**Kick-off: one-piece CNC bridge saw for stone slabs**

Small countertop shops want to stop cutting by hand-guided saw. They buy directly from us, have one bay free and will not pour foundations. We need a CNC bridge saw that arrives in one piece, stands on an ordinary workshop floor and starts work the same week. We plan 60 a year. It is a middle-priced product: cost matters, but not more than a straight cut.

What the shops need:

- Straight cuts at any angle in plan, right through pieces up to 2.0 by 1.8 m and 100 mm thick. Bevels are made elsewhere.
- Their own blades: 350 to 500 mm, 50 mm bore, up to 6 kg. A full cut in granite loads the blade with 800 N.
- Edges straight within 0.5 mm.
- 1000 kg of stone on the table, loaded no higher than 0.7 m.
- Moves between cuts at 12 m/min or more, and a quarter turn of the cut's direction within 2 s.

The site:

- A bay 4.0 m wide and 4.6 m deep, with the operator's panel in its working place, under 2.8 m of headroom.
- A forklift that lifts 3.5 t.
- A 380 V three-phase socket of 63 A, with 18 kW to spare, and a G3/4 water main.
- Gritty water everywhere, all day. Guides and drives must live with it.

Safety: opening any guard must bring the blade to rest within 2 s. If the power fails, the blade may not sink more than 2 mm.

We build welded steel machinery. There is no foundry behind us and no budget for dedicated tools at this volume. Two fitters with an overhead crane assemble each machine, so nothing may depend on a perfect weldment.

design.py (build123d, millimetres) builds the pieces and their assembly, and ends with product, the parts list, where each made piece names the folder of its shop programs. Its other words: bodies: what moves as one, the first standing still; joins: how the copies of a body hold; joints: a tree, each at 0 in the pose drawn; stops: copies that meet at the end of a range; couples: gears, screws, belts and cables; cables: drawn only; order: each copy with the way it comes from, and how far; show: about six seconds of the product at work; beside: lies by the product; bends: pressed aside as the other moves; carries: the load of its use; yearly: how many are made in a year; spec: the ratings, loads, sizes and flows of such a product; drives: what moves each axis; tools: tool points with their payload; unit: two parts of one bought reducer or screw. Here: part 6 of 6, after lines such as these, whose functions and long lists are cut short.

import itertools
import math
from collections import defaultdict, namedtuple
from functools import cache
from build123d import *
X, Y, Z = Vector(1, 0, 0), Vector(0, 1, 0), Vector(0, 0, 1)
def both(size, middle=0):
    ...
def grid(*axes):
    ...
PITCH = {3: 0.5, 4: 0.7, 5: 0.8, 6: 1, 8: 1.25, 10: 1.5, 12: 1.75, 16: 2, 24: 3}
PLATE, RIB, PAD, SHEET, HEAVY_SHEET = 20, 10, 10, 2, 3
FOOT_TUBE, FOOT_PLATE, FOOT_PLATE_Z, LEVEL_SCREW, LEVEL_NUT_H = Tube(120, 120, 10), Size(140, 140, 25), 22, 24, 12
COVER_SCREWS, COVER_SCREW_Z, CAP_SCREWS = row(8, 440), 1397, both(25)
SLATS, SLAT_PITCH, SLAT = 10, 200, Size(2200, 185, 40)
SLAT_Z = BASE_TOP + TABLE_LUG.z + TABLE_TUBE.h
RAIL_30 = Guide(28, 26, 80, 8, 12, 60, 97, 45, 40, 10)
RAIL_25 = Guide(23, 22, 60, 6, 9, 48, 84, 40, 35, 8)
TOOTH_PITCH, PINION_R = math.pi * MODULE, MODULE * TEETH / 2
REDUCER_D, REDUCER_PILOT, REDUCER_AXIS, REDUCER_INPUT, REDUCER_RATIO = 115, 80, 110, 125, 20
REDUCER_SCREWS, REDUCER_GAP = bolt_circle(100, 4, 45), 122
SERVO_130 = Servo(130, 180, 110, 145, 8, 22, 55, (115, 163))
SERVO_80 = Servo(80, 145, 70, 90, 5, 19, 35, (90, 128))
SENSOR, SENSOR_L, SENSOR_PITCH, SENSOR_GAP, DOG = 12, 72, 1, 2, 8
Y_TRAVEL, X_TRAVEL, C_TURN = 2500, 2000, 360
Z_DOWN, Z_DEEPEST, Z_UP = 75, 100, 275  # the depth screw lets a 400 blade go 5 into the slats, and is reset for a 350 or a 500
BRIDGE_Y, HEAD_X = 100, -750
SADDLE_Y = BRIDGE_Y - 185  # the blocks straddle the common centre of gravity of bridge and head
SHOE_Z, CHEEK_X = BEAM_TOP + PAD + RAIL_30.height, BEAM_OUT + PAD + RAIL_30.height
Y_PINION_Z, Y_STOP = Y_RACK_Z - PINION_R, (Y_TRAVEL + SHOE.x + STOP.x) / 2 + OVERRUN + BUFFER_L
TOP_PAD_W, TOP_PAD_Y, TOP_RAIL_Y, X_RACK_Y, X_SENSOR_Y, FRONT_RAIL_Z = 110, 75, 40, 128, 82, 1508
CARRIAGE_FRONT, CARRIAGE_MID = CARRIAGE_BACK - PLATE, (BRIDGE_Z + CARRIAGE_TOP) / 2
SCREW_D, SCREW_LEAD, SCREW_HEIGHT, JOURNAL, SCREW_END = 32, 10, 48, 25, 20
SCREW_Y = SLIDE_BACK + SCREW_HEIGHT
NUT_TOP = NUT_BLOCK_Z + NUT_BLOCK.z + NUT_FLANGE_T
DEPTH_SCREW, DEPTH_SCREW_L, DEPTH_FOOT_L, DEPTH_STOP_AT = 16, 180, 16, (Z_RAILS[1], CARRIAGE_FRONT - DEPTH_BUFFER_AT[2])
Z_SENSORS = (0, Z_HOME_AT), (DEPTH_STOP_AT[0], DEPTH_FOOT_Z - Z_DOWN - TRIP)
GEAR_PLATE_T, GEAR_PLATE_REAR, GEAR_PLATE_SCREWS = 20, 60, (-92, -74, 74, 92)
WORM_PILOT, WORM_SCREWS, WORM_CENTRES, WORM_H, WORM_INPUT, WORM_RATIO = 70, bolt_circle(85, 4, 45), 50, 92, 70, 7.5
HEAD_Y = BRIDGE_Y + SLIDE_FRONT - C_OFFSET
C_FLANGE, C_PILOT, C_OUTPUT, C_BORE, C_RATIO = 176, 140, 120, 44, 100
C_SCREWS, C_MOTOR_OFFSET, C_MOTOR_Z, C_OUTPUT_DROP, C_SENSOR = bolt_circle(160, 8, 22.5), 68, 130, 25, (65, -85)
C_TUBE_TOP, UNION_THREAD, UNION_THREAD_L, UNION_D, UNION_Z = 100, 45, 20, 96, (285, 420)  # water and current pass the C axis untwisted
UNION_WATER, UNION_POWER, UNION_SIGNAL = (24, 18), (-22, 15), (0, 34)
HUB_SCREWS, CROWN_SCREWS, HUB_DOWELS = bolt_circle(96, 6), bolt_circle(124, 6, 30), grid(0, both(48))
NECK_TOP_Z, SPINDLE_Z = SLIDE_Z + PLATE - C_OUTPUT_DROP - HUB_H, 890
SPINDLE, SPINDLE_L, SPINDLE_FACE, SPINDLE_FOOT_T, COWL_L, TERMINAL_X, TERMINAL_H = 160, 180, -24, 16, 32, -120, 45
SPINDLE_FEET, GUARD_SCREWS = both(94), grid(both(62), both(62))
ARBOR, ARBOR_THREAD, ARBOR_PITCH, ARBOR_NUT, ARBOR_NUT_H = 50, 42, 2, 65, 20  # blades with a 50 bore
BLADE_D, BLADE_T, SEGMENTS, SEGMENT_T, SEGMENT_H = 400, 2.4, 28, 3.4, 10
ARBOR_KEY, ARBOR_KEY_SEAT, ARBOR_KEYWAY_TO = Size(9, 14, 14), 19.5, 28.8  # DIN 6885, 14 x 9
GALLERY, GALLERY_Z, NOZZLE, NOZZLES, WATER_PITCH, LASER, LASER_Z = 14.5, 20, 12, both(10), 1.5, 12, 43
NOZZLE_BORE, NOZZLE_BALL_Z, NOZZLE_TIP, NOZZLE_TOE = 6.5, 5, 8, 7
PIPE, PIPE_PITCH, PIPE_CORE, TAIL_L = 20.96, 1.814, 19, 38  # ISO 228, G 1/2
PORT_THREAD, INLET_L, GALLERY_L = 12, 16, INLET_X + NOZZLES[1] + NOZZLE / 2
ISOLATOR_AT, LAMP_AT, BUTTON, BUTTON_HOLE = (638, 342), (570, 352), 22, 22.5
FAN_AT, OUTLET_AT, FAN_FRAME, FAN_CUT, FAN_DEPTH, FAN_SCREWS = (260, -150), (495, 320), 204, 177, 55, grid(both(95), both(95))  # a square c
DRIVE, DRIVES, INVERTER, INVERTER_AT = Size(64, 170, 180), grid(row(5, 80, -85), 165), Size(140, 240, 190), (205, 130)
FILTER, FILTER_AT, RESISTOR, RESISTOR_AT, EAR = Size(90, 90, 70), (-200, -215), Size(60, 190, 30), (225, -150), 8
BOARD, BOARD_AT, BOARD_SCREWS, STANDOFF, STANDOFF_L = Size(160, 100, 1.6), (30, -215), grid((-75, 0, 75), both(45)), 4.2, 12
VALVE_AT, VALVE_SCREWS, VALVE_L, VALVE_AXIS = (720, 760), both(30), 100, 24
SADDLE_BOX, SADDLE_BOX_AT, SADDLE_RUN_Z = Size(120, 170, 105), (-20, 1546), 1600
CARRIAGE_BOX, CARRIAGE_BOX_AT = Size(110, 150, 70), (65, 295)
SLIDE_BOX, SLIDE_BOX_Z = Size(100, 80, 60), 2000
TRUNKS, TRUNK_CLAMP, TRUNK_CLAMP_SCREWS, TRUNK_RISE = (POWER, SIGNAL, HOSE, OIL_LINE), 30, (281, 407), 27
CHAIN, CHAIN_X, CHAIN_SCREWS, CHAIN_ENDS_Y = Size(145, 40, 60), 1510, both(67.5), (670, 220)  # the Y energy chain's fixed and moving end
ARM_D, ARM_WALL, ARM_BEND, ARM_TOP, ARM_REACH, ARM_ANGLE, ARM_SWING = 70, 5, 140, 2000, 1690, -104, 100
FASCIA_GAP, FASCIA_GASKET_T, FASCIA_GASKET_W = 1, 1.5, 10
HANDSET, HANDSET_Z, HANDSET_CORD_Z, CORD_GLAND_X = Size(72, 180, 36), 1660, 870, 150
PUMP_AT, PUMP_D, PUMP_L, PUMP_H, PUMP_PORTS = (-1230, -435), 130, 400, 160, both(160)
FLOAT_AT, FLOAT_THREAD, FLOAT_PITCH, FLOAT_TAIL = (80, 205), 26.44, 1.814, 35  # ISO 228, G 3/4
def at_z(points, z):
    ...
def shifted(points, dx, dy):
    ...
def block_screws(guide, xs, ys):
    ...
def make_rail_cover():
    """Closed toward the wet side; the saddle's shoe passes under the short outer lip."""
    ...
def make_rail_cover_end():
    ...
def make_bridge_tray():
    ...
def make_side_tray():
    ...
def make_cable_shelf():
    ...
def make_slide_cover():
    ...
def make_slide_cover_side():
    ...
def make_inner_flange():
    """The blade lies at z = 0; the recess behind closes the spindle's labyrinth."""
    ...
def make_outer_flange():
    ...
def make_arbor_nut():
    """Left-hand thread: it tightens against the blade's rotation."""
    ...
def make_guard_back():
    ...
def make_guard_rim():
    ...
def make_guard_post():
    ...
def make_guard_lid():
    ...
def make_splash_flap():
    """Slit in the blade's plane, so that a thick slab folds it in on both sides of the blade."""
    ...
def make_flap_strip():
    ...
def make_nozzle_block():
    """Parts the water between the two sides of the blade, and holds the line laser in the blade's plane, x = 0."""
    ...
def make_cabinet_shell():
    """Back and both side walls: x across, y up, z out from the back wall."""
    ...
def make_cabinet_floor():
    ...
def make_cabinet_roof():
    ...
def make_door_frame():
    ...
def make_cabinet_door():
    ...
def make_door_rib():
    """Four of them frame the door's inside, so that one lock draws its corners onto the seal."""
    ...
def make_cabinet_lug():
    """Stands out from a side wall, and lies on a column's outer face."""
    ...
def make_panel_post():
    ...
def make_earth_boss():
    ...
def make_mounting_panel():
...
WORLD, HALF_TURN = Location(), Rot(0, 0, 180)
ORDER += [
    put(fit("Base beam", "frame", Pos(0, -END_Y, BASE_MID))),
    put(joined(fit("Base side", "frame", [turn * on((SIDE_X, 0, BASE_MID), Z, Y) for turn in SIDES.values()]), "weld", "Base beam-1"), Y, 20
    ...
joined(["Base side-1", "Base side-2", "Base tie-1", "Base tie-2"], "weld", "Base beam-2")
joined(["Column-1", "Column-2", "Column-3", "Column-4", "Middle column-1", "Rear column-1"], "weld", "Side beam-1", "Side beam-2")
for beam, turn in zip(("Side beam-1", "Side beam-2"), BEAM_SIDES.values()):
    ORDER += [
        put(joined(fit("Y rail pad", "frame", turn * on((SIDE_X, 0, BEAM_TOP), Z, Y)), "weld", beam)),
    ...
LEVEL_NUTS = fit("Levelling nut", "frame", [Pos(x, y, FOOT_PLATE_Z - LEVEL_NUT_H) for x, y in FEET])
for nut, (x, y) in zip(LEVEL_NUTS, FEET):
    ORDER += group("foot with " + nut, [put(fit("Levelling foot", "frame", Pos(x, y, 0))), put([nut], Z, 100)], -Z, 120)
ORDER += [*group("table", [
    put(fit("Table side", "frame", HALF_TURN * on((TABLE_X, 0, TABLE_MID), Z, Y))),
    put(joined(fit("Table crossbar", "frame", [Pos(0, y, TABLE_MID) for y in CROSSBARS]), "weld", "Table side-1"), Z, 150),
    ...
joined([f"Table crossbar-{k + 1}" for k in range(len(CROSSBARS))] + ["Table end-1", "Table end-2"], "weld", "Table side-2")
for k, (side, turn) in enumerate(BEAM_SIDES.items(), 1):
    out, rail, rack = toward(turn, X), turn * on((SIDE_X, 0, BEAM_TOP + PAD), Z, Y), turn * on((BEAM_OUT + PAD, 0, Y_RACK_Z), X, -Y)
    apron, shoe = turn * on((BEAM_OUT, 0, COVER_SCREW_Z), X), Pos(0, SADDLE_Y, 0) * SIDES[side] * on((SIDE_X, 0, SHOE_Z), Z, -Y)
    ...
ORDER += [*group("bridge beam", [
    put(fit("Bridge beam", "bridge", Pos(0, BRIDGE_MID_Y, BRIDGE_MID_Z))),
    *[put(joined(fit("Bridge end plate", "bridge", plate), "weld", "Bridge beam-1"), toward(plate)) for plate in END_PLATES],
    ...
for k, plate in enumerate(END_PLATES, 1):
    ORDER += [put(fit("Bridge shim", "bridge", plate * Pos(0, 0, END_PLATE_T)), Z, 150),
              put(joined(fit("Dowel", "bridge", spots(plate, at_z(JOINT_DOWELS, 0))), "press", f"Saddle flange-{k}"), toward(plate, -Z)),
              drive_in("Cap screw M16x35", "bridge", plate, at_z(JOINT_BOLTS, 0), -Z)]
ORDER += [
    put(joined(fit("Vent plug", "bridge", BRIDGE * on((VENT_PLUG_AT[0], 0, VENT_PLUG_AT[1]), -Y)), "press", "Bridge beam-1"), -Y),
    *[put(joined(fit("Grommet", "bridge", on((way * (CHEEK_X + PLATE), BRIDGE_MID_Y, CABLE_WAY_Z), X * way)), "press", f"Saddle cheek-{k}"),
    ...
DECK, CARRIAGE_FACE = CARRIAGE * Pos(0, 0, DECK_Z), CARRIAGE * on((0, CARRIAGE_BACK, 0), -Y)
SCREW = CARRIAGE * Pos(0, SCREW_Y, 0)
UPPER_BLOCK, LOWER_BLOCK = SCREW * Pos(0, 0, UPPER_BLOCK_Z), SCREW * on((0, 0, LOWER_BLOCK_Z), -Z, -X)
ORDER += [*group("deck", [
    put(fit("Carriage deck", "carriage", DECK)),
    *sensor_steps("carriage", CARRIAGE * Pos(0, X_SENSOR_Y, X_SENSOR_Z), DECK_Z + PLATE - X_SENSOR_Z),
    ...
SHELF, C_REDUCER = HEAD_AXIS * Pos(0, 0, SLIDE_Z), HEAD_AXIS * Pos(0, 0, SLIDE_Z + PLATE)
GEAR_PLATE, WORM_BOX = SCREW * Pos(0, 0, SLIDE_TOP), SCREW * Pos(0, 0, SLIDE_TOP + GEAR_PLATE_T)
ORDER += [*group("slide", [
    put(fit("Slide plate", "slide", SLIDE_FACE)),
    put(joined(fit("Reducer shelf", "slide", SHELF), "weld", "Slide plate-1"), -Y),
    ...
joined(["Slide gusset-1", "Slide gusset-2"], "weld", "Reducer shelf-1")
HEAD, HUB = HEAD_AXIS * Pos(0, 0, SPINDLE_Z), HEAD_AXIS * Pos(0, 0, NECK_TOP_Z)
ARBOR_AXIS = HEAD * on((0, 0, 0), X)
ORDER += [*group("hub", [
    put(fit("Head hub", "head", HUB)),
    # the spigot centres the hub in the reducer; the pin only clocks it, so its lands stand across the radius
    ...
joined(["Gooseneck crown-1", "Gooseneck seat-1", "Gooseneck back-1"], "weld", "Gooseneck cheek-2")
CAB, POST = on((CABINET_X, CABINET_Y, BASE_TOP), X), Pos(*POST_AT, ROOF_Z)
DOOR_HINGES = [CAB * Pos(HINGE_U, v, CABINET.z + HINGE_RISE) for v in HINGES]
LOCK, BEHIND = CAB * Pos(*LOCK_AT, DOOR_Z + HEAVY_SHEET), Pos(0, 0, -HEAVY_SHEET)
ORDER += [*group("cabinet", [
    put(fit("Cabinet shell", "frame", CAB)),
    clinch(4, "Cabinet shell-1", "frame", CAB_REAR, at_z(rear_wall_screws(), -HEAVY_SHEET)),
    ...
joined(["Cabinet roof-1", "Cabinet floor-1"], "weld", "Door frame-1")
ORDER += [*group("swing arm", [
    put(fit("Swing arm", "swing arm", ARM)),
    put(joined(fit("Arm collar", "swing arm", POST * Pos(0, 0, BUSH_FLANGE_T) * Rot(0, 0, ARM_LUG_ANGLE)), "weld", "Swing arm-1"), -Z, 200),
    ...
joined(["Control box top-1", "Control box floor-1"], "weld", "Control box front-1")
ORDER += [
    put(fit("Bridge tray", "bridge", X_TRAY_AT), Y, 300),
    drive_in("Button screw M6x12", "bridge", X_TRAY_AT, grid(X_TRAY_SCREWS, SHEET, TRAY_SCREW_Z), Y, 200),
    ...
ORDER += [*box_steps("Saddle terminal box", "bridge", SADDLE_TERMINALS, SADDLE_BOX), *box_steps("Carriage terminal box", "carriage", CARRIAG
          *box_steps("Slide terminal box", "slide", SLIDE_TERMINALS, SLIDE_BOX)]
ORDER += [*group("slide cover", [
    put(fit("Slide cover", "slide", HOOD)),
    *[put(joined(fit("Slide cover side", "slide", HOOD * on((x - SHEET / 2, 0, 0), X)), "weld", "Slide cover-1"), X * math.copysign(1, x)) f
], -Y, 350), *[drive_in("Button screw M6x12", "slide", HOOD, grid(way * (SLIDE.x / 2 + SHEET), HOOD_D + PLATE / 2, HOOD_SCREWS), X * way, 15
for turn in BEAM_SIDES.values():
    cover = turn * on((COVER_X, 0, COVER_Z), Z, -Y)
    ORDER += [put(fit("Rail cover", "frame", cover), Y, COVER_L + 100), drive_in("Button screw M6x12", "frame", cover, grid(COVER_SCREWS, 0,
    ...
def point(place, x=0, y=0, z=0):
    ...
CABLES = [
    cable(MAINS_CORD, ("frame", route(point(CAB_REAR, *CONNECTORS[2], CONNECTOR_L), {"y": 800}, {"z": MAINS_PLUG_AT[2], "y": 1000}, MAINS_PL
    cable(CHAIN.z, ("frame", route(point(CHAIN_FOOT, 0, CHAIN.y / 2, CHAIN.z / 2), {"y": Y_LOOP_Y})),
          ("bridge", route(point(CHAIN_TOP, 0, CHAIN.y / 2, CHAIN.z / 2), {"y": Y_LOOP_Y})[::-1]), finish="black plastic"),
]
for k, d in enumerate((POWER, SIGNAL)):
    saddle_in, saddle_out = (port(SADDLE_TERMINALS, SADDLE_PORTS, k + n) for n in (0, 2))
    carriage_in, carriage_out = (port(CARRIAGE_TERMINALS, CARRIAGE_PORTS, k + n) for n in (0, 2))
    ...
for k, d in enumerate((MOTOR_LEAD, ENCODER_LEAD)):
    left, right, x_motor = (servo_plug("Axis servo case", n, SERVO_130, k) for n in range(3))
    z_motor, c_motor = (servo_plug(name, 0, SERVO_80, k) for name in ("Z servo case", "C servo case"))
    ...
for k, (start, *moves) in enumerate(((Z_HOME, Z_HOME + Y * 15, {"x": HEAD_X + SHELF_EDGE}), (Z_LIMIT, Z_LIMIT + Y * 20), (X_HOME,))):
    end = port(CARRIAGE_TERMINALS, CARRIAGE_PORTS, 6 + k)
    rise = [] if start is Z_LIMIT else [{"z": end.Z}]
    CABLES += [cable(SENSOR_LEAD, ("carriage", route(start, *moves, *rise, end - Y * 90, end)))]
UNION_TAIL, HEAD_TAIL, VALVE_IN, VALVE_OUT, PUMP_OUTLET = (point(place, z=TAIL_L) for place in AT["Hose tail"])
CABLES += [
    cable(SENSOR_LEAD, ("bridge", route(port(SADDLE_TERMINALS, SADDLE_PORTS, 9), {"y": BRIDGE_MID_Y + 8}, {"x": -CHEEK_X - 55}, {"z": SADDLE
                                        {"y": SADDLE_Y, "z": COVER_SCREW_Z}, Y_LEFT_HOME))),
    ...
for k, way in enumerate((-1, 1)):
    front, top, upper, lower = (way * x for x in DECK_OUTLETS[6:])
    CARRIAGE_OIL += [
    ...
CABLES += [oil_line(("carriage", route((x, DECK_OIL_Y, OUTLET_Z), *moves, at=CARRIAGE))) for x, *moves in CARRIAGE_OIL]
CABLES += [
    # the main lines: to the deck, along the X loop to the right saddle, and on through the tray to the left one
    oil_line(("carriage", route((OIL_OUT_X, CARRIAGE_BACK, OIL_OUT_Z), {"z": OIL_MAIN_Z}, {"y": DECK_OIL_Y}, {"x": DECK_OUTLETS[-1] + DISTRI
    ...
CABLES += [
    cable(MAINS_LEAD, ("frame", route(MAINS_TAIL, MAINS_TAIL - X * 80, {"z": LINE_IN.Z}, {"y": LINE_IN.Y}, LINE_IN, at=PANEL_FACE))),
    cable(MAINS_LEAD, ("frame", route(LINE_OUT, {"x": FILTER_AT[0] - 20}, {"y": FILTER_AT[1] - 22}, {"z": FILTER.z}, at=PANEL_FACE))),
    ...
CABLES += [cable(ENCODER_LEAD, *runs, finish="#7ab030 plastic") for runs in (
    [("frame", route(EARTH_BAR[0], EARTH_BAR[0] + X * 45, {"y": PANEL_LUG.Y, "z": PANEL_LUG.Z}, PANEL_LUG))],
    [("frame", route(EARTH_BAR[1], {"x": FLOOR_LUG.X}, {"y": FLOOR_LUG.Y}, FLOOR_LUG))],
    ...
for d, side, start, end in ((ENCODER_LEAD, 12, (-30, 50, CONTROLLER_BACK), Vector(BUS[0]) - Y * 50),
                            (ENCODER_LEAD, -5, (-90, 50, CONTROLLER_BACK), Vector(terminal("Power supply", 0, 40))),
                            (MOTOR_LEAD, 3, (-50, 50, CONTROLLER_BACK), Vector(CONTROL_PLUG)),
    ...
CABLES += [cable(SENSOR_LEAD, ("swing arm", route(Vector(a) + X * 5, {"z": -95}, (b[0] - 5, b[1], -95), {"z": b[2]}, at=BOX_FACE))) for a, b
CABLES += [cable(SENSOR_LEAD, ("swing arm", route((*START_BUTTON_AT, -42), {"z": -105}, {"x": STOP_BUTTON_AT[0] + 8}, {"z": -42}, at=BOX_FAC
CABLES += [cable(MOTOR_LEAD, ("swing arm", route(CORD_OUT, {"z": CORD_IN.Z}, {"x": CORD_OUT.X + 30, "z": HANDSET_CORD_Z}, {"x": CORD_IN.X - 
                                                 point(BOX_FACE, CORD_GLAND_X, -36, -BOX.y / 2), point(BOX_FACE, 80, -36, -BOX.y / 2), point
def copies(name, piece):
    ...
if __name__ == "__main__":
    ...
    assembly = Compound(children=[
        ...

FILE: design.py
        *copies("Cap screw M10x35", cap_screw(10, 35)),  # Cap screw M10x35
        *copies("Spindle housing", make_spindle_housing()),  # Spindle housing
        *copies("Spindle fan cowl", make_spindle_fan_cowl()),  # Spindle fan cowl
        *copies("Spindle arbor", make_spindle_arbor()),  # Spindle arbor
        *copies("Guard back", make_guard_back()),  # Guard back
        *copies("Guard post", make_guard_post()),  # Guard post
        *copies("Guard rim", make_guard_rim()),  # Guard rim
        *copies("Splash flap", make_splash_flap()),  # Splash flap
        *copies("Flap strip", make_flap_strip()),  # Flap strip
        *copies("Stop nut", make_stop_nut()),  # Stop nut
        *copies("Nozzle block", make_nozzle_block()),  # Nozzle block
        *copies("Cap screw M5x60", cap_screw(5, 60)),  # Cap screw M5x60
        *copies("Hose tail", make_hose_tail()),  # Hose tail
        *copies("Nozzle", make_nozzle()),  # Nozzle
        *copies("Line laser", make_line_laser()),  # Line laser
        *copies("Button screw M8x16", button_screw(8, 16)),  # Button screw M8x16
        *copies("Arbor key", parallel_key(ARBOR_KEY)),  # Arbor key
        *copies("Inner flange", make_inner_flange()),  # Inner flange
        *copies("Blade", make_blade()),  # Blade
        *copies("Outer flange", make_outer_flange()),  # Outer flange
        *copies("Arbor nut", make_arbor_nut()),  # Arbor nut
        *copies("Guard lid", make_guard_lid()),  # Guard lid
        *copies("Guard switch", make_proximity_switch()),  # Guard switch
        *copies("Star knob", make_star_knob()),  # Star knob
        *copies("Cabinet shell", make_cabinet_shell()),  # Cabinet shell
        *copies("Clinch nut M4", clinch_nut(4)),  # Clinch nut M4
        *copies("Panel post", make_panel_post()),  # Panel post
        *copies("Cabinet lug", make_cabinet_lug()),  # Cabinet lug
        *copies("Cabinet floor", make_cabinet_floor()),  # Cabinet floor
        *copies("Earth boss", make_earth_boss()),  # Earth boss
        *copies("Earth lug", make_earth_lug()),  # Earth lug
        *copies("Earth screw", button_screw(5, 10)),  # Earth screw
        *copies("Cabinet roof", make_cabinet_roof()),  # Cabinet roof
        *copies("Arm socket", make_arm_socket()),  # Arm socket
        *copies("Arm stop", make_arm_stop()),  # Arm stop
        *copies("Door frame", make_door_frame()),  # Door frame
        *copies("Clinch nut M5", clinch_nut(5)),  # Clinch nut M5
        *copies("Arm bush", make_arm_bush()),  # Arm bush
        *copies("Friction screw", set_screw(8, 10)),  # Friction screw
        *copies("Mounting panel", make_mounting_panel()),  # Mounting panel
        *copies("Standoff", ring(3, STANDOFF, STANDOFF_L)),  # Standoff
        *copies("Interface board", make_interface_board()),  # Interface board
        *copies("Cap screw M3x8", cap_screw(3, 8)),  # Cap screw M3x8
        *copies("DIN rail", make_din_rail()),  # DIN rail
        *copies("Button screw M5x10", button_screw(5, 10)),  # Button screw M5x10
        *copies("Breaker", din_device("Breaker")),  # Breaker
        *copies("Control breaker", din_device("Control breaker")),  # Control breaker
        *copies("Contactor", din_device("Contactor")),  # Contactor
        *copies("Drive breaker", din_device("Drive breaker")),  # Drive breaker
        *copies("Pump breaker", din_device("Pump breaker")),  # Pump breaker
        *copies("Terminal strip", din_device("Terminal strip")),  # Terminal strip
        *copies("Safety relay", din_device("Safety relay")),  # Safety relay
        *copies("Power supply", din_device("Power supply")),  # Power supply
        *copies("Servo drive", panel_device(DRIVE)),  # Servo drive
        *copies("Spindle inverter", panel_device(INVERTER)),  # Spindle inverter
        *copies("Mains filter", panel_device(FILTER)),  # Mains filter
        *copies("Braking resistor", panel_device(RESISTOR)),  # Braking resistor
        *copies("Bulkhead connector", make_bulkhead_connector()),  # Bulkhead connector
        *copies("Outlet filter", filter_grille(12)),  # Outlet filter
        *copies("Button screw M4x10", button_screw(4, 10)),  # Button screw M4x10
        *copies("Filter fan", filter_grille(FAN_DEPTH)),  # Filter fan
        *copies("Isolator handle", panel_head((44, 10), grip=16, shackle=7)),  # Isolator handle
        *copies("Pilot lamp", panel_head((29, 4), (23, 12))),  # Pilot lamp
        *copies("Isolator", contact_block(60, 60, 45)),  # Isolator
        *copies("Contact block", contact_block(30, 40, 42)),  # Contact block
        *copies("Cabinet door", make_cabinet_door()),  # Cabinet door
        *copies("Door rib", make_door_rib()),  # Door rib
        *copies("Door gasket", make_door_gasket()),  # Door gasket
        *copies("Lock barrel", make_lock_barrel()),  # Lock barrel
        *copies("Lock nut", thin_nut(BUTTON, 27, 5)),  # Lock nut
        *copies("Lock insert", make_lock_insert()),  # Lock insert
        *copies("Lock tongue", make_lock_tongue()),  # Lock tongue
        *copies("Wide washer", ring(5.3, 15, 1)),  # Wide washer
        *copies("Hinge leaf", make_hinge_leaf()),  # Hinge leaf
        *copies("Hinge base", hinge_base()),  # Hinge base
        *copies("Switch hinge leaf", make_hinge_leaf()),  # Switch hinge leaf
        *copies("Switch hinge base", hinge_base(switched=True)),  # Switch hinge base
        *copies("Swing arm", make_swing_arm()),  # Swing arm
        *copies("Arm collar", make_arm_collar()),  # Arm collar
        *copies("Arm flange", make_arm_flange()),  # Arm flange
        *copies("Arm grommet", rubber_plug(ARM_D - 2 * ARM_WALL, PLATE, 34)),  # Arm grommet
        *copies("Control box shell", make_control_box_shell()),  # Control box shell
        *copies("Control box top", make_control_box_top()),  # Control box top
        *copies("Control box floor", make_control_box_floor()),  # Control box floor
        *copies("Control box front", make_control_box_front()),  # Control box front
        *copies("Cord gland", make_cord_gland()),  # Cord gland
        *copies("Fascia gasket", make_fascia_gasket()),  # Fascia gasket
        *copies("Fascia washer", ring(5.3, 10, FASCIA_GAP)),  # Fascia washer
        *copies("Fascia", make_fascia()),  # Fascia
        *copies("Display", fascia_module("Display")),  # Display
        *copies("Keyboard", fascia_module("Keyboard", 5, 8)),  # Keyboard
        *copies("Machine keypad", fascia_module("Machine keypad", 12, 2)),  # Machine keypad
        *copies("Stop button", panel_head((29, 16), (40, 30))),  # Stop button
        *copies("Selector knob", panel_head((30, 8), grip=14)),  # Selector knob
        *copies("Start button", panel_head((29, 8), (22, 12))),  # Start button
        *copies("Handset", make_handset()),  # Handset
        *copies("Handset dial", make_handset_dial()),  # Handset dial
        *copies("Handset stop", make_handset_stop()),  # Handset stop
        *copies("Bridge tray", make_bridge_tray()),  # Bridge tray
        *copies("Trunk clamp", make_trunk_clamp()),  # Trunk clamp
        *copies("Side tray", make_side_tray()),  # Side tray
        *copies("Cable shelf", make_cable_shelf()),  # Cable shelf
        *copies("Mains plug", make_mains_plug()),  # Mains plug
        *copies("Water valve", make_water_valve()),  # Water valve
        *copies("Tank shell", make_tank_shell()),  # Tank shell
        *copies("Tank end", make_tank_end()),  # Tank end
        *copies("Tank inlet end", make_tank_inlet_end()),  # Tank inlet end
        *copies("Float valve", make_float_valve()),  # Float valve
        *copies("Back nut", thin_nut(FLOAT_THREAD, 36, 8)),  # Back nut
        *copies("Tank earth screw", button_screw(5, 12)),  # Tank earth screw
        *copies("Water pump", make_water_pump()),  # Water pump
        *copies("Saddle terminal box", terminal_box(SADDLE_BOX, SADDLE_PORTS)),  # Saddle terminal box
        *copies("Cap screw M6x16", cap_screw(6, 16)),  # Cap screw M6x16
        *copies("Carriage terminal box", terminal_box(CARRIAGE_BOX, CARRIAGE_PORTS)),  # Carriage terminal box
        *copies("Slide terminal box", terminal_box(SLIDE_BOX, SLIDE_PORTS)),  # Slide terminal box
        *copies("Slide cover", make_slide_cover()),  # Slide cover
        *copies("Slide cover side", make_slide_cover_side()),  # Slide cover side
        *copies("Rail cover", make_rail_cover()),  # Rail cover
        *copies("Rail cover end", make_rail_cover_end()),  # Rail cover end
    ])


def made(material, finish, *names):
    return {name: {"folder": name.lower().replace(" ", "_"), "material": material, "finish": finish, "threads": MADE_THREADS.get(name, [])} for name in names}


def bought(what, finish, grams, *threads, material="steel"):
    return {"bought": what, "finish": finish, "material": material, "grams": grams, "threads": [thread for some in threads for thread in some]}


def female(points, d, depth, normal=Z, pitch=None, place=WORLD, **hand):
    return [{"male": False, "d": d, "pitch": pitch or PITCH[d], "from": tuple(point(place, *p)), "to": tuple(point(place, *(Vector(p) - normal * depth))), **hand} for p in points]


def male(d, pitch, start, end, **hand):
    return [{"male": True, "d": d, "pitch": pitch, "from": (0, 0, start), "to": (0, 0, end), **hand}]


def motor_threads(servo, place):
    return female(at_z(servo_screws(servo), 0), servo.screw, 2.5 * servo.screw, place=place)


def block_threads(guide):
    return female(at_z(block_screws(guide, 0, 0), guide.height), guide.screw, guide.tap_depth + 2)


def hinge(name, carrier, place, **more):
    return {"name": name, "type": "hinge", "on": carrier, "moves": name, "at": tuple(place.position), "axis": tuple(toward(place)), **more}


def slide(name, carrier, moves, place, axis, travel):
    return {"name": name, "type": "slide", "on": carrier, "moves": moves, "at": tuple(place.position), "axis": tuple(axis), "range": travel}


S235, DC01, C45 = "mild steel S235", "steel DC01", "steel C45"
WHITE, YELLOW, GREY, BLACK, SILVER = "#f0f0f4 paint", "#f4bc14 paint", "#a4a4a8 paint", "black paint", "aluminium"
SCREW_STANDARDS = {"Cap screw": "ISO4762", "Button screw": "ISO7380", "Hexagon bolt": "ISO4017", "Set screw": "ISO4026"}
GUIDE_30, GUIDE_25 = (f"linear ball guide size {size}: hardened rail and wiper-sealed blocks" for size in (30, 25))
AXIS_SERVO = "AC servo motor 130 flange, 380 V 1.5 kW, 7.2 N m, 2000 rpm, with absolute encoder"
Z_SERVO = "AC servo motor 80 flange, 380 V 750 W, 2.4 N m, 3000 rpm, with absolute encoder and spring-applied 24 V brake"
C_SERVO = "AC servo motor 80 flange, 380 V 750 W, 2.4 N m, 3000 rpm, with absolute encoder"
PLANETARY = "right-angle planetary reducer size 115, 20:1, 260 N m"
WORM_GEARBOX = "worm gearbox size 50, 7.5:1, with output shaft"
HEAD_REDUCER = "hollow cycloidal reducer 100:1, 265 N m, with angular contact main bearings and lip seal"
BALL_SCREW = "ball screw 32 x 10 with flanged nut and machined ends"
SAW_MOTOR = "water-jacketed permanent-magnet saw motor 380 V 11 kW, 36 N m, 2900 rpm, IP65, with fan, thermistor and 50 mm arbor"
ROTARY_UNION = "rotary union G1/2, 10 bar, with slip ring for 4 x 40 A and 10 signals, IP65"
THRUST_BEARING, TAIL_BEARING = "angular contact bearing 7205 B, sealed", "ball bearing 6205-2RS"
HANDWHEEL = "handwheel pendant 5 V with two-channel emergency stop and an 80 N magnet"
DOOR_HINGE, DOOR_LOCK = "cabinet hinge, 180 degrees", "sealed quarter-turn cabinet lock for a square key"
SWITCH_HINGE = "cabinet hinge, 180 degrees, with two-channel door safety switch 24 V"
MADE_THREADS = {
    "Arbor nut": female([(0, 0, ARBOR_NUT_H)], ARBOR_THREAD, ARBOR_NUT_H, pitch=ARBOR_PITCH, left=True),
    # in these a foot, a stop or a switch is set, and locked by its nut
    "Foot plate": female([(0, 0, FOOT_PLATE.z)], LEVEL_SCREW, FOOT_PLATE.z),
    "Saddle cheek": female([(0, COVER_SCREW_Z - Y_PINION_Z, PLATE)], SENSOR, PLATE, pitch=SENSOR_PITCH),
    "Carriage deck": female([(0, X_SENSOR_Y, PLATE)], SENSOR, PLATE, pitch=SENSOR_PITCH),
    "Carriage plate": female(at_z(shifted(Z_SENSORS, 0, -CARRIAGE_MID), PLATE), SENSOR, PLATE, pitch=SENSOR_PITCH),
    "Reducer shelf": female([(*C_SENSOR, PLATE)], SENSOR, PLATE, pitch=SENSOR_PITCH),
    "Gearbox plate": female(at_z(shifted([DEPTH_STOP_AT], 0, -SCREW_Y), GEAR_PLATE_T), DEPTH_SCREW, GEAR_PLATE_T),
}
NECK = male(BUTTON, 1.5, 0, -14)
RACK_DRIVES = [("Y left", "Y", "bridge", "Y rack-1", -1), ("Y right", "Y", "bridge", "Y rack-2", 1), ("X", "X", "carriage", "X rack-1", -1)]
BLADE_CENTRE, CUTTING = tuple(HEAD.position), SLAT_Z + SLAT.z + BLADE_D / 2 - SPINDLE_Z + 5

product = {
    "name": "One-piece CNC bridge saw for stone slabs",
    "yearly": 60,
    "pieces": {
        **made(S235, WHITE, "Base beam", "Base side", "Base tie", "Foot", "Foot plate", "Column", "Middle column", "Rear column", "Side beam", "Tray hanger",
               "Tray gusset", "Beam cap", "Y rail pad", "Y rack pad", "Cover ledge", "Stop block", "Table end", "Table side", "Table crossbar", "Table lug",
               "Bridge beam", "Bridge end plate", "Bridge top pad", "Bridge front pad", "Carriage deck", "Carriage plate", "Riser", "Cable shelf",
               "Slide plate", "Reducer shelf", "Slide gusset", "Gearbox plate", "Cabinet roof", "Cabinet lug", "Panel post", "Earth boss", "Arm stop",
               "Arm socket", "Control box top", "Carriage rib", "Door rib"),
        **made(S235, YELLOW, "Saddle shoe", "Saddle cheek", "Saddle box", "Saddle flange", "Gooseneck cheek", "Gooseneck crown", "Gooseneck seat",
               "Gooseneck back", "Guard post", "Swing arm", "Arm collar", "Arm flange", "Bumper arm", "Chain arm"),
        **made(S235, "zinc steel", "Motor plate", "Pinion guard", "Nut housing", "Bearing block", "Bearing spacer", "Bearing cap"),
        **made(DC01, YELLOW, "Rail cover", "Rail cover end", "Rail apron", "Slide cover", "Slide cover side", "Guard back", "Guard rim", "Guard lid"),
        **made(DC01, WHITE, "Cabinet shell", "Cabinet floor", "Door frame", "Cabinet door", "Control box shell", "Control box floor", "Control box front"),
        **made(DC01, GREY, "Bridge tray", "Side tray"),
        **made(DC01, BLACK, "Fascia", "Splash pan"),
        **made("galvanised steel DX51D", "zinc steel", "Mounting panel"),
        **made(C45, "blackened steel", "Pinion"),
        **made(C45, BLACK, "Head hub"),
        **made(C45, "nickel", "Inner flange", "Outer flange", "Arbor nut"),
        **made("stainless steel 304", "stainless steel", "Flap strip", "Bridge shim", "Tank shell", "Tank end", "Tank inlet end"),
        **made("aluminium 6061-T6", "aluminium", "Nozzle block"),
        **made("phosphor bronze", "bronze", "Arm bush"),
        **made("rubber EPDM", "black rubber", "Splash flap"),
        **made("foam", "black rubber", "Fascia gasket"),
        **made("pine", "pine", "Slat"),
        **made("FR4", "green plastic", "Interface board"),
        **{name: {"bought": f"{standard} {name.split()[-1]}"} for name in AT for kind, standard in SCREW_STANDARDS.items() if name.startswith(kind)},
        "Slat screw": {"bought": "ISO7380 M8x25", "finish": "stainless steel", "material": "stainless steel 304"},
        "Switch dog": {"bought": "ISO4762 M8x10"},
        "Earth screw": {"bought": "ISO7380 M5x10"},
        "Tank earth screw": {"bought": "ISO7380 M5x12"},
        "Clinch nut M4": {"bought": "CLINCH M4"},
        "Clinch nut M5": {"bought": "CLINCH M5"},
        "Stop nut": {"bought": "ISO7040 M5"},
        "Fascia washer": {"bought": "ISO7089 M5"},
        "Wide washer": bought("washer ISO 7093, 5.3 x 15 x 1", "zinc steel", 1.3),
        "Friction screw": bought("brass-tipped set screw M8 x 10", "blackened steel", 3, male(8, PITCH[8], 0, -10)),
        "Dowel": {"bought": "ISO2338 10x30"},
        "Datum pin": {"bought": "ISO2338 6x10"},
        "Diamond pin": bought("diamond locating pin DIN 6321 C 10 x 18, hardened and ground", "steel", 9),
        "Flange bolt": bought("hexagon flange bolt DIN 6921 M12 x 35, 10.9", "zinc steel", 52, male(12, PITCH[12], 0, -35)),
        "Depth screw": bought("stop screw M16 x 180 with a 30 mm foot and hexagon socket", "zinc steel", 350, male(DEPTH_SCREW, PITCH[DEPTH_SCREW], DEPTH_FOOT_L, DEPTH_FOOT_L + DEPTH_SCREW_L)),
        "Depth nut": {"bought": "ISO4035 M16"},
        "Standoff": {"bought": "STANDOFF M3x12"},
        "Levelling nut": {"bought": "ISO4035 M24"},
        "Levelling foot": bought("levelling foot M24 x 80", "zinc steel", 1100, male(LEVEL_SCREW, PITCH[LEVEL_SCREW], 9, 89)),
        "Y rail": bought(GUIDE_30, "steel", 13750),
        "X rail": bought(GUIDE_30, "steel", 10000),
        "Guide block 30": bought(GUIDE_30, "steel", 880, block_threads(RAIL_30)),
        "Z rail": bought(GUIDE_25, "steel", 2500),
        "Guide block 25": bought(GUIDE_25, "steel", 510, block_threads(RAIL_25)),
        "Y rack": bought("hardened gear rack module 2, 24 x 24, 420 teeth", "blackened steel", 10700),
        "X rack": bought("hardened gear rack module 2, 24 x 24, 340 teeth", "blackened steel", 8700),
        "Pinion key": bought("parallel key DIN 6885 B 8 x 7 x 32", "steel", 14),
        "Arbor key": bought("parallel key DIN 6885 B 14 x 9 x 14", "steel", 14),
        "Buffer": bought("rubber buffer 30 x 25 with M8 stud", "black rubber", 35, male(8, PITCH[8], 0, -20), material="rubber"),
        "Depth buffer": bought("stop buffer 30 x 25 with M8 stud, 15 mm of polyurethane 95 Shore A on a steel base", "black rubber", 70, male(8, PITCH[8], 0, -20), material="polyurethane rubber"),
        "Stop ring": bought("rubber end-stop ring 50 x 36 x 20", "black rubber", 25, material="rubber"),
        "Vent plug": bought("rubber blanking plug 25", "black rubber", 9, material="rubber"),
        "Grommet": bought("rubber grommet 50", "black rubber", 28, material="rubber"),
        "Arm grommet": bought("rubber cord-grip grommet 60", "black rubber", 50, material="rubber"),
        "Door gasket": bought("hollow EPDM door seal 10 x 5, self-adhesive, 0.05 N/mm at 1.5 squeeze", "black rubber", 75, material="rubber EPDM"),
        "Trunk clamp": bought("four-way cable clamp with M5 inserts", "black plastic", 180, female(grid(0, TRUNK_CLAMP_SCREWS, 0), 5, 12, -Z), material="PA6"),
        "Chain bracket": bought("end bracket with strain relief for an energy chain 125 x 46, radius 175", "black plastic", 260, female(grid(CHAIN_SCREWS, 0, 0), 5, 12, -Z),
                                material="PA6-GF30"),
        "Trip bumper": bought("pressure-sensitive safety bumper 170 x 200 x 60, 24 V, 40 overtravel, IP65", "black plastic", 600, material="TPU"),
        "Earth lug": bought("angled ring lug M5 with toothed lock washer", "nickel", 8, material="copper"),
        "Axis servo case": bought(AXIS_SERVO, BLACK, 6300),
        "Axis servo rotor": bought(AXIS_SERVO, "steel", 2300),
        "Z servo case": bought(Z_SERVO, BLACK, 2700),
        "Z servo rotor": bought(Z_SERVO, "steel", 800),
        "C servo case": bought(C_SERVO, BLACK, 2200),
        "C servo rotor": bought(C_SERVO, "steel", 700),
        "Reducer housing": bought(PLANETARY, SILVER, 9000, female(at_z(REDUCER_SCREWS, 0), 10, 18, -Z), motor_threads(SERVO_130, REDUCER_MOTOR)),
        "Reducer output": bought(PLANETARY, "steel", 2400),
        "Reducer input": bought(PLANETARY, "steel", 1000),
        "Worm gearbox housing": bought(WORM_GEARBOX, SILVER, 2200, female(at_z(WORM_SCREWS, 0), 8, 14, -Z), motor_threads(SERVO_80, WORM_MOTOR), material="aluminium"),
        "Worm wheel": bought(WORM_GEARBOX, "steel", 1400),
        "Worm": bought(WORM_GEARBOX, "steel", 500),
        "Head reducer housing": bought(HEAD_REDUCER, "blackened steel", 6500, female(at_z(C_SCREWS, 0), 8, 18, -Z), motor_threads(SERVO_80, C_MOTOR)),

        "Head reducer output": bought(HEAD_REDUCER, "steel", 6500, female(at_z(HUB_SCREWS, -C_OUTPUT_DROP), 10, 20, -Z),
                                      female([(0, 0, C_TUBE_TOP)], UNION_THREAD, UNION_THREAD_L + 2, pitch=1.5)),
        "Head reducer input": bought(HEAD_REDUCER, "steel", 250),
        "Rotary union stator": bought(ROTARY_UNION, SILVER, 1900, female([(*UNION_WATER, UNION_Z[1])], PIPE, PORT_THREAD, pitch=PIPE_PITCH), material="aluminium"),
        "Rotary union rotor": bought(ROTARY_UNION, "stainless steel", 2300, male(UNION_THREAD, 1.5, C_TUBE_TOP - UNION_THREAD_L, C_TUBE_TOP), material="stainless steel 304"),
        "Ball screw": bought(BALL_SCREW, "steel", 3500, male(JOURNAL, 1.5, SCREW_SHOULDER + 27, SCREW_SHOULDER + 50)),
        "Ball nut": bought(BALL_SCREW, "steel", 950),
        "Screw lock nut": bought("precision lock nut M25 x 1.5", "blackened steel", 70, female([(0, 0, 15)], JOURNAL, 15, pitch=1.5)),
        "Thrust bearing outer ring": bought(THRUST_BEARING, "steel", 90),
        "Thrust bearing inner ring": bought(THRUST_BEARING, "steel", 45),
        "Tail bearing outer ring": bought(TAIL_BEARING, "steel", 85),
        "Tail bearing inner ring": bought(TAIL_BEARING, "steel", 45),
        "Coupling": bought("backlash-free clamp coupling 40 x 66, bores 20", SILVER, 170, material="aluminium"),
        "Spindle housing": bought(SAW_MOTOR, SILVER, 18000, female(at_z(GUARD_SCREWS, SPINDLE_FACE), 8, 18)),
        "Spindle fan cowl": bought(SAW_MOTOR, BLACK, 700),
        "Spindle arbor": bought(SAW_MOTOR, "steel", 8600, male(ARBOR_THREAD, ARBOR_PITCH, NUT_SEAT - 3, NUT_SEAT + ARBOR_NUT_H + 1, left=True)),
        "Blade": bought("segmented diamond blade 400 x 3.4, bore 50", "steel", 2400),
        "Star knob": bought("star knob M8 x 16", "black plastic", 25, male(8, PITCH[8], 0, -16)),
        "Hose tail": bought("hose tail G1/2 for hose 13 x 19, with crimp sleeve", "nickel", 70, male(PIPE, PIPE_PITCH, 0, -10), material="brass"),
        "Nozzle": bought("ball nozzle M12 x 1.5, bore 6.5", "brass", 12, male(NOZZLE, WATER_PITCH, 0, -9), material="brass"),
        "Line laser": bought("line laser 24 V 0.5 W, IP67, 12 mm barrel", BLACK, 30, material="aluminium"),
        "Water valve": bought("solenoid water valve G1/2, 24 V 8 W, with flow switch and bracket", "brass", 650,
                              *[female([(0, way * VALVE_L / 2, VALVE_AXIS)], PIPE, PORT_THREAD, Y * way, PIPE_PITCH) for way in (-1, 1)], material="brass"),
        "Water pump": bought("multistage submersible pump 380 V 750 W, 2.5 m3/h at 4.5 bar, with pressure switch and dry-run guard", "stainless steel", 12000,
                             female([(0, PUMP_PORTS[1], PUMP_H)], PIPE, PORT_THREAD, pitch=PIPE_PITCH), material="stainless steel 304"),
        "Float valve": bought("float valve G3/4 with sealing washer", "brass", 450, male(FLOAT_THREAD, FLOAT_PITCH, 0, -FLOAT_TAIL), material="brass"),
        "Back nut": bought("back nut G3/4", "brass", 35, female([(0, 0, 8)], FLOAT_THREAD, 8, pitch=FLOAT_PITCH), material="brass"),
        "Oil pump": bought("hand lubrication pump, 0.2 litre, two outlets", "#e8e6d4 plastic", 550, material="aluminium"),
        "Deck oil distributor": bought("metering oil distributor, ten outlets for 4 mm tube", SILVER, 300, material="aluminium"),
        "Saddle oil distributor": bought("metering oil distributor, three outlets for 4 mm tube", SILVER, 120, material="aluminium"),
        "Guard switch": bought("two-channel inductive safety switch M12 x 1, 24 V, IP67", "nickel", 40, male(SENSOR, SENSOR_PITCH, 0, SENSOR_L - 3), material="brass"),
        "Proximity switch": bought("inductive proximity switch M12 x 1, 24 V, IP67", "nickel", 35, male(SENSOR, SENSOR_PITCH, 0, SENSOR_L - 3), material="brass"),
        "Switch nut": bought("sensor lock nut M12 x 1", "nickel", 4, female([(0, 0, 4)], SENSOR, 4, pitch=SENSOR_PITCH), material="brass"),
        "Saddle terminal box": bought("terminal box 120 x 170 x 105 with keyed sockets, IP66", GREY, 2400, material="aluminium"),
        "Carriage terminal box": bought("terminal box 110 x 150 x 70 with keyed sockets, IP66", BLACK, 1500, material="aluminium"),
        "Slide terminal box": bought("terminal box 100 x 80 x 60 with keyed sockets, IP66", BLACK, 800, material="aluminium"),
        "Bulkhead connector": bought("keyed heavy-duty connector size 24 B with hood and gland, 500 V 70 A", GREY, 700, material="aluminium"),
        "Mains plug": bought("mains plug IEC 60309, 380 V 63 A, five poles", "#c0281e plastic", 650, material="PA6 V0"),
        "Filter fan": bought("filter fan 24 V 12 W, 120 m3/h, IP54", "light grey plastic", 900, material="ABS V0"),
        "Outlet filter": bought("outlet filter with grille", "light grey plastic", 300, material="ABS V0"),
        "Servo drive": bought("servo drive 380 V, 5.4 A, 14 A peak, with safe torque off", "dark grey plastic", 1600, material="aluminium"),
        "Spindle inverter": bought("vector inverter 380 V, 25 A, 38 A peak, with brake chopper, safe stop 1 and safe torque off", "dark grey plastic", 4500, material="aluminium"),
        "Mains filter": bought("three-phase mains filter 50 A", SILVER, 1200),
        "Braking resistor": bought("braking resistor 50 ohm in a finned case", SILVER, 900, material="aluminium"),
        "DIN rail": bought("DIN rail 35 x 7.5", "zinc steel", 150),
        "Breaker": bought("four-pole circuit breaker 40 A with type B residual-current trip", "white plastic", 520, material="PA6 V0"),
        "Control breaker": bought("two-pole circuit breaker 4 A", "white plastic", 250, material="PA6 V0"),
        "Drive breaker": bought("three-pole circuit breaker 16 A", "white plastic", 380, material="PA6 V0"),
        "Pump breaker": bought("three-pole overload breaker, 1.6 to 2.5 A", "grey plastic", 300, material="PA6 V0"),
        "Contactor": bought("contactor 50 A, 24 V coil, with mirror contact", "grey plastic", 900, material="PA6 V0"),
        "Terminal strip": bought("terminal strip with earth terminals", "grey plastic", 300, material="PA6 V0"),
        "Safety relay": bought("safety relay 24 V, six two-channel inputs, with manual reset, feedback loop and delayed contacts", "yellow plastic", 200, material="PA6 V0"),
        "Power supply": bought("power supply 380 V to 24 V, 10 A", SILVER, 1000, material="aluminium"),
        "Isolator handle": bought("padlockable isolator handle, 22 mm", "dark grey plastic", 40, NECK, material="PA6 V0"),
        "Isolator": bought("three-pole main switch 63 A", "grey plastic", 220, female([(0, 0, 0)], BUTTON, 14, pitch=1.5), material="PA6 V0"),
        "Pilot lamp": bought("pilot lamp lens, 22 mm", "white plastic", 15, NECK, material="PC"),
        "Stop button": bought("emergency stop mushroom head, 22 mm", "#c0281e plastic", 45, NECK, material="PA6"),
        "Start button": bought("push button head, 22 mm", "#2a6a3c plastic", 20, NECK, material="PA6"),
        "Selector knob": bought("selector head, 22 mm", "black plastic", 25, NECK, material="PA6"),
        "Contact block": bought("contact block 24 V for a 22 mm head", "grey plastic", 35, female([(0, 0, 0)], BUTTON, 14, pitch=1.5), material="PA6 V0"),
        "Display": bought("four-axis CNC controller with screen, 24 V 25 W", "#505054 plastic", 1100, material="PC-ABS"),
        "Keyboard": bought("CNC keyboard", "#9a989c plastic", 300, material="PC-ABS"),
        "Machine keypad": bought("machine keypad with jog keys", "#8c888e plastic", 350, material="PC-ABS"),
        "Handset": bought(HANDWHEEL, "black plastic", 380, female([(0, -HANDSET.y / 2, HANDSET.z / 2)], BUTTON, 12, -Y, 1.5), material="ABS"),
        "Handset dial": bought(HANDWHEEL, SILVER, 110, material="aluminium"),
        "Handset stop": bought(HANDWHEEL, "#c0281e plastic", 15, material="PA6"),
        "Cord gland": bought("cable gland M22 x 1.5", "black plastic", 14, male(BUTTON, 1.5, 0, -10), material="PA6"),
        "Lock nut": bought("thin lock nut M22 x 1.5", "nickel", 9, female([(0, 0, 5)], BUTTON, 5, pitch=1.5), material="brass"),
        "Hinge base": bought(DOOR_HINGE, BLACK, 150, material="zinc"),
        "Hinge leaf": bought(DOOR_HINGE, BLACK, 130, material="zinc"),
        "Switch hinge base": bought(SWITCH_HINGE, BLACK, 170, material="zinc"),
        "Switch hinge leaf": bought(SWITCH_HINGE, BLACK, 130, material="zinc"),
        "Lock barrel": bought(DOOR_LOCK, "chrome", 35, NECK, material="zinc"),
        "Lock insert": bought(DOOR_LOCK, "chrome", 25, female([(0, 0, -17.5)], 5, 12.5, -Z), material="zinc"),
        "Lock tongue": bought("cam with 10 degree ramps for a quarter-turn lock", "zinc steel", 45),
    },
    "bodies": BODIES,
    "joins": JOINS,
    "joints": [
        slide("Y", "frame", "bridge", Pos(0, SADDLE_Y, SHOE_Z), Y, both(Y_TRAVEL / 2, -HEAD_Y)),
        slide("X", "bridge", "carriage", DECK, X, both(X_TRAVEL / 2, -HEAD_X)),
        slide("Z", "carriage", "slide", SCREW * Pos(0, 0, NUT_TOP), Z, (-Z_DOWN, Z_UP)),
        hinge("C", "slide", HUB, moves="head", range=both(C_TURN / 2)),
        hinge("spindle", "head", ARBOR_AXIS),
        *[hinge(f"{name} pinion", body, AT["Pinion"][k]) for k, (name, _, body, _, _) in enumerate(RACK_DRIVES)],
        *[hinge(f"{name} rotor", body, AT["Reducer input"][k]) for k, (name, _, body, _, _) in enumerate(RACK_DRIVES)],
        hinge("Z screw", "slide", UPPER_BLOCK),
        hinge("Z rotor", "slide", WORM_BOX * WORM_MOTOR),
        hinge("C rotor", "slide", C_REDUCER * C_MOTOR),
        hinge("swing arm", "frame", POST, range=(0, ARM_SWING), holds_by=["Friction screw-1", "Swing arm-1"], lifts_off=True),
        hinge("door", "frame", Pos(DOOR_HINGES[0].position), range=(0, 180), after={"door lock": 90}, holds_by="hand"),
        hinge("door lock", "door", LOCK, holds_by=["Lock tongue-1", "Door frame-1"]),  # a quarter turn between stops inside the lock
    ],
    "stops": [*[{"joint": "swing arm", "at": at, "between": ["Arm collar-1", f"Arm stop-{k}"]} for k, at in enumerate((0, ARM_SWING), 1)],
              {"joint": "door", "at": 180, "between": ["Hinge leaf-1", "Hinge base-1"]}],
    "bends": [["Splash flap-1", f"Slat-{k + 1}"] for k in range(SLATS)],
    "couples": [
        *[{"follows": f"{name} pinion", "drive": axis, "ratio": way * math.degrees(1 / PINION_R), "between": [f"Pinion-{k}", rack]}
          for k, (name, axis, _, rack, way) in enumerate(RACK_DRIVES, 1)],
        *[{"follows": f"{name} rotor", "drive": f"{name} pinion", "ratio": REDUCER_RATIO, "between": [f"Reducer input-{k}", f"Reducer output-{k}"], "unit": True}
          for k, (name, *_) in enumerate(RACK_DRIVES, 1)],
        {"follows": "Z screw", "drive": "Z", "ratio": 360 / SCREW_LEAD, "between": ["Ball screw-1", "Ball nut-1"], "unit": True},
        {"follows": "Z rotor", "drive": "Z screw", "ratio": WORM_RATIO, "between": ["Worm-1", "Worm wheel-1"], "unit": True},
        {"follows": "C rotor", "drive": "C", "ratio": C_RATIO, "between": ["Head reducer input-1", "Head reducer output-1"], "unit": True},
    ],
    "drives": [
        # 7.2 N m x 20 x 0.9 on a 30 mm pitch radius gives 4300 N; Y has one such drive on each side, paired electronically
        {"joint": "Y", "by": ["Axis servo case-1", "Axis servo rotor-1"], "rated": 4300, "peak": 8600, "speed": 250},
        {"joint": "Y", "by": ["Axis servo case-2", "Axis servo rotor-2"], "rated": 4300, "peak": 8600, "speed": 250},
        {"joint": "X", "by": ["Axis servo case-3", "Axis servo rotor-3"], "rated": 4300, "peak": 8600, "speed": 250},
        # 2.4 N m x 7.5 x 0.85 on a 10 mm lead at 0.9
        {"joint": "Z", "by": ["Z servo case-1", "Z servo rotor-1"], "rated": 8600, "peak": 15000, "speed": 66, "brake": True},
        # 2.4 N m x 100 x 0.8; the drive's current limit holds the motor's peak to 2.6 N m, to spare the reducer
        {"joint": "C", "by": ["C servo case-1", "C servo rotor-1"], "rated": 190, "peak": 208, "speed": 90},
        {"joint": "spindle", "by": ["Spindle housing-1", "Spindle arbor-1"], "rated": 36, "peak": 54, "speed": 17400},
    ],
    "tools": [{"on": "Inner flange-1", "at": BLADE_CENTRE, "payload_kg": 6}],
    # Rails
    #   380 V, three phases and earth, 30 A at full load, in 10 mm2: mains plug, bulkhead connector, isolator, filter, 40 A breaker with residual-current trip,
    #     contactor, terminal strip; from the strip to the inverter, through a 16 A breaker to the five drives, and through an overload breaker to the pump
    #   24 V, 10 A: power supply, fed through a 4 A breaker ahead of the contactor; controller, safety relay, interface board, fan and lamp take 3.5 A
    #   5 V: from each drive to its encoder, and from the controller to the handset
    # Load                        Driver or input                      Cable
    #   Y left, Y right, X motors   servo drives 1 to 3, 14 A peak       power trunk, then 8 mm leads from the saddle and carriage boxes; the left one through the bridge
    #   Z and C motors              servo drives 4 and 5                 power trunk, then 8 mm leads from the slide box
    #   five encoders               their servo drives                   signal trunk, then 6 mm leads
    #   saw motor and thermistor    spindle inverter, 38 A peak          power trunk, then a 16 mm cable on each side of the slip ring
    #   Z brake                     interface board, output 1            two cores of the Z motor's lead
    #   water valve, flow switch    interface board, output 2, input 7   6 mm lead down the rear column
    #   line laser                  interface board, output 3            signal trunk, 6 mm lead to the slip ring, then a 4 mm lead
    #   six proximity switches      interface board, inputs 1 to 6       4 mm leads to the boxes, then the signal trunk
    #   water pump                  its own pressure switch              8 mm lead along the base
    #   filter fan, pilot lamp      power supply                         4 mm leads in the cabinet
    #   controller                  supply, drive bus, interface board   8 mm and 6 mm leads through the swing arm
    #   stop and start buttons      safety relay, input 1 and reset      6 mm lead through the swing arm
    #   stop button on the handset  safety relay, input 2                the handset's cord, then the same 6 mm lead
    #   door switch in the hinge    safety relay, input 3                4 mm lead in the cabinet
    #   guard switch                safety relay, input 4                4 mm lead to the slip ring, signal trunk, 6 mm lead in the cabinet
    #   two trip bumpers            safety relay, inputs 5 and 6         4 mm leads to the saddle box, signal trunk, the same 6 mm lead
    # The power trunk and every motor lead carry an earth core; cabinet, panel, door, frame and tank have their own earth leads.
    # The safety relay makes the drives stop the axes, and the inverter brake the blade into its resistor, which takes about 1.8 s with a 6 kg, 500 mm blade. After 2 s it takes the torque
    # off all five drives and the inverter, drops the contactor and cuts the brake's supply; it resets only if the contactor's mirror contact has closed.
    "cables": CABLES,
    "order": ORDER,
    "show": [
        {"move": {"Z": CUTTING, "spindle": -720}, "seconds": 1},
        {"move": {"Y": -500, "spindle": -2160}, "seconds": 2, "steady": True},
        {"move": {"Z": 15, "C": 90, "spindle": -3060}, "seconds": 1.25},
        {"move": {"Z": CUTTING, "X": 250, "spindle": -3960}, "seconds": 1.25},
        {"move": {"X": 1000, "spindle": -6120}, "seconds": 3, "steady": True},
    ],
    "carries": [{"on": [f"Slat-{k + 1}" for k in range(SLATS)], "newtons": 10000}],
    "beside": ["Tank shell-1", "Tank end-1", "Tank inlet end-1", "Water pump-1", "Float valve-1", "Back nut-1", "Earth lug-5", "Tank earth screw-1", "Stop nut-3", "Hose tail-5"],
    "spec": {
        "grams": 3100000,
        "volts": 380,
        "watts": 18000,
        "loads": [{"on": "Inner flange-1", "newtons": 800, "way": (0, 0.6, 0.8), "at": BLADE_CENTRE}],  # a full cut in granite
        "flows": [{"of": "water", "bar": 4.5, "in": tuple(HEAD_TAIL - X * 3), "out": tuple(point(nozzle * NOZZLE_BALL, z=NOZZLE_TIP - 2)), "bore": 6}
                  for nozzle in AT["Nozzle"]],
    },
}
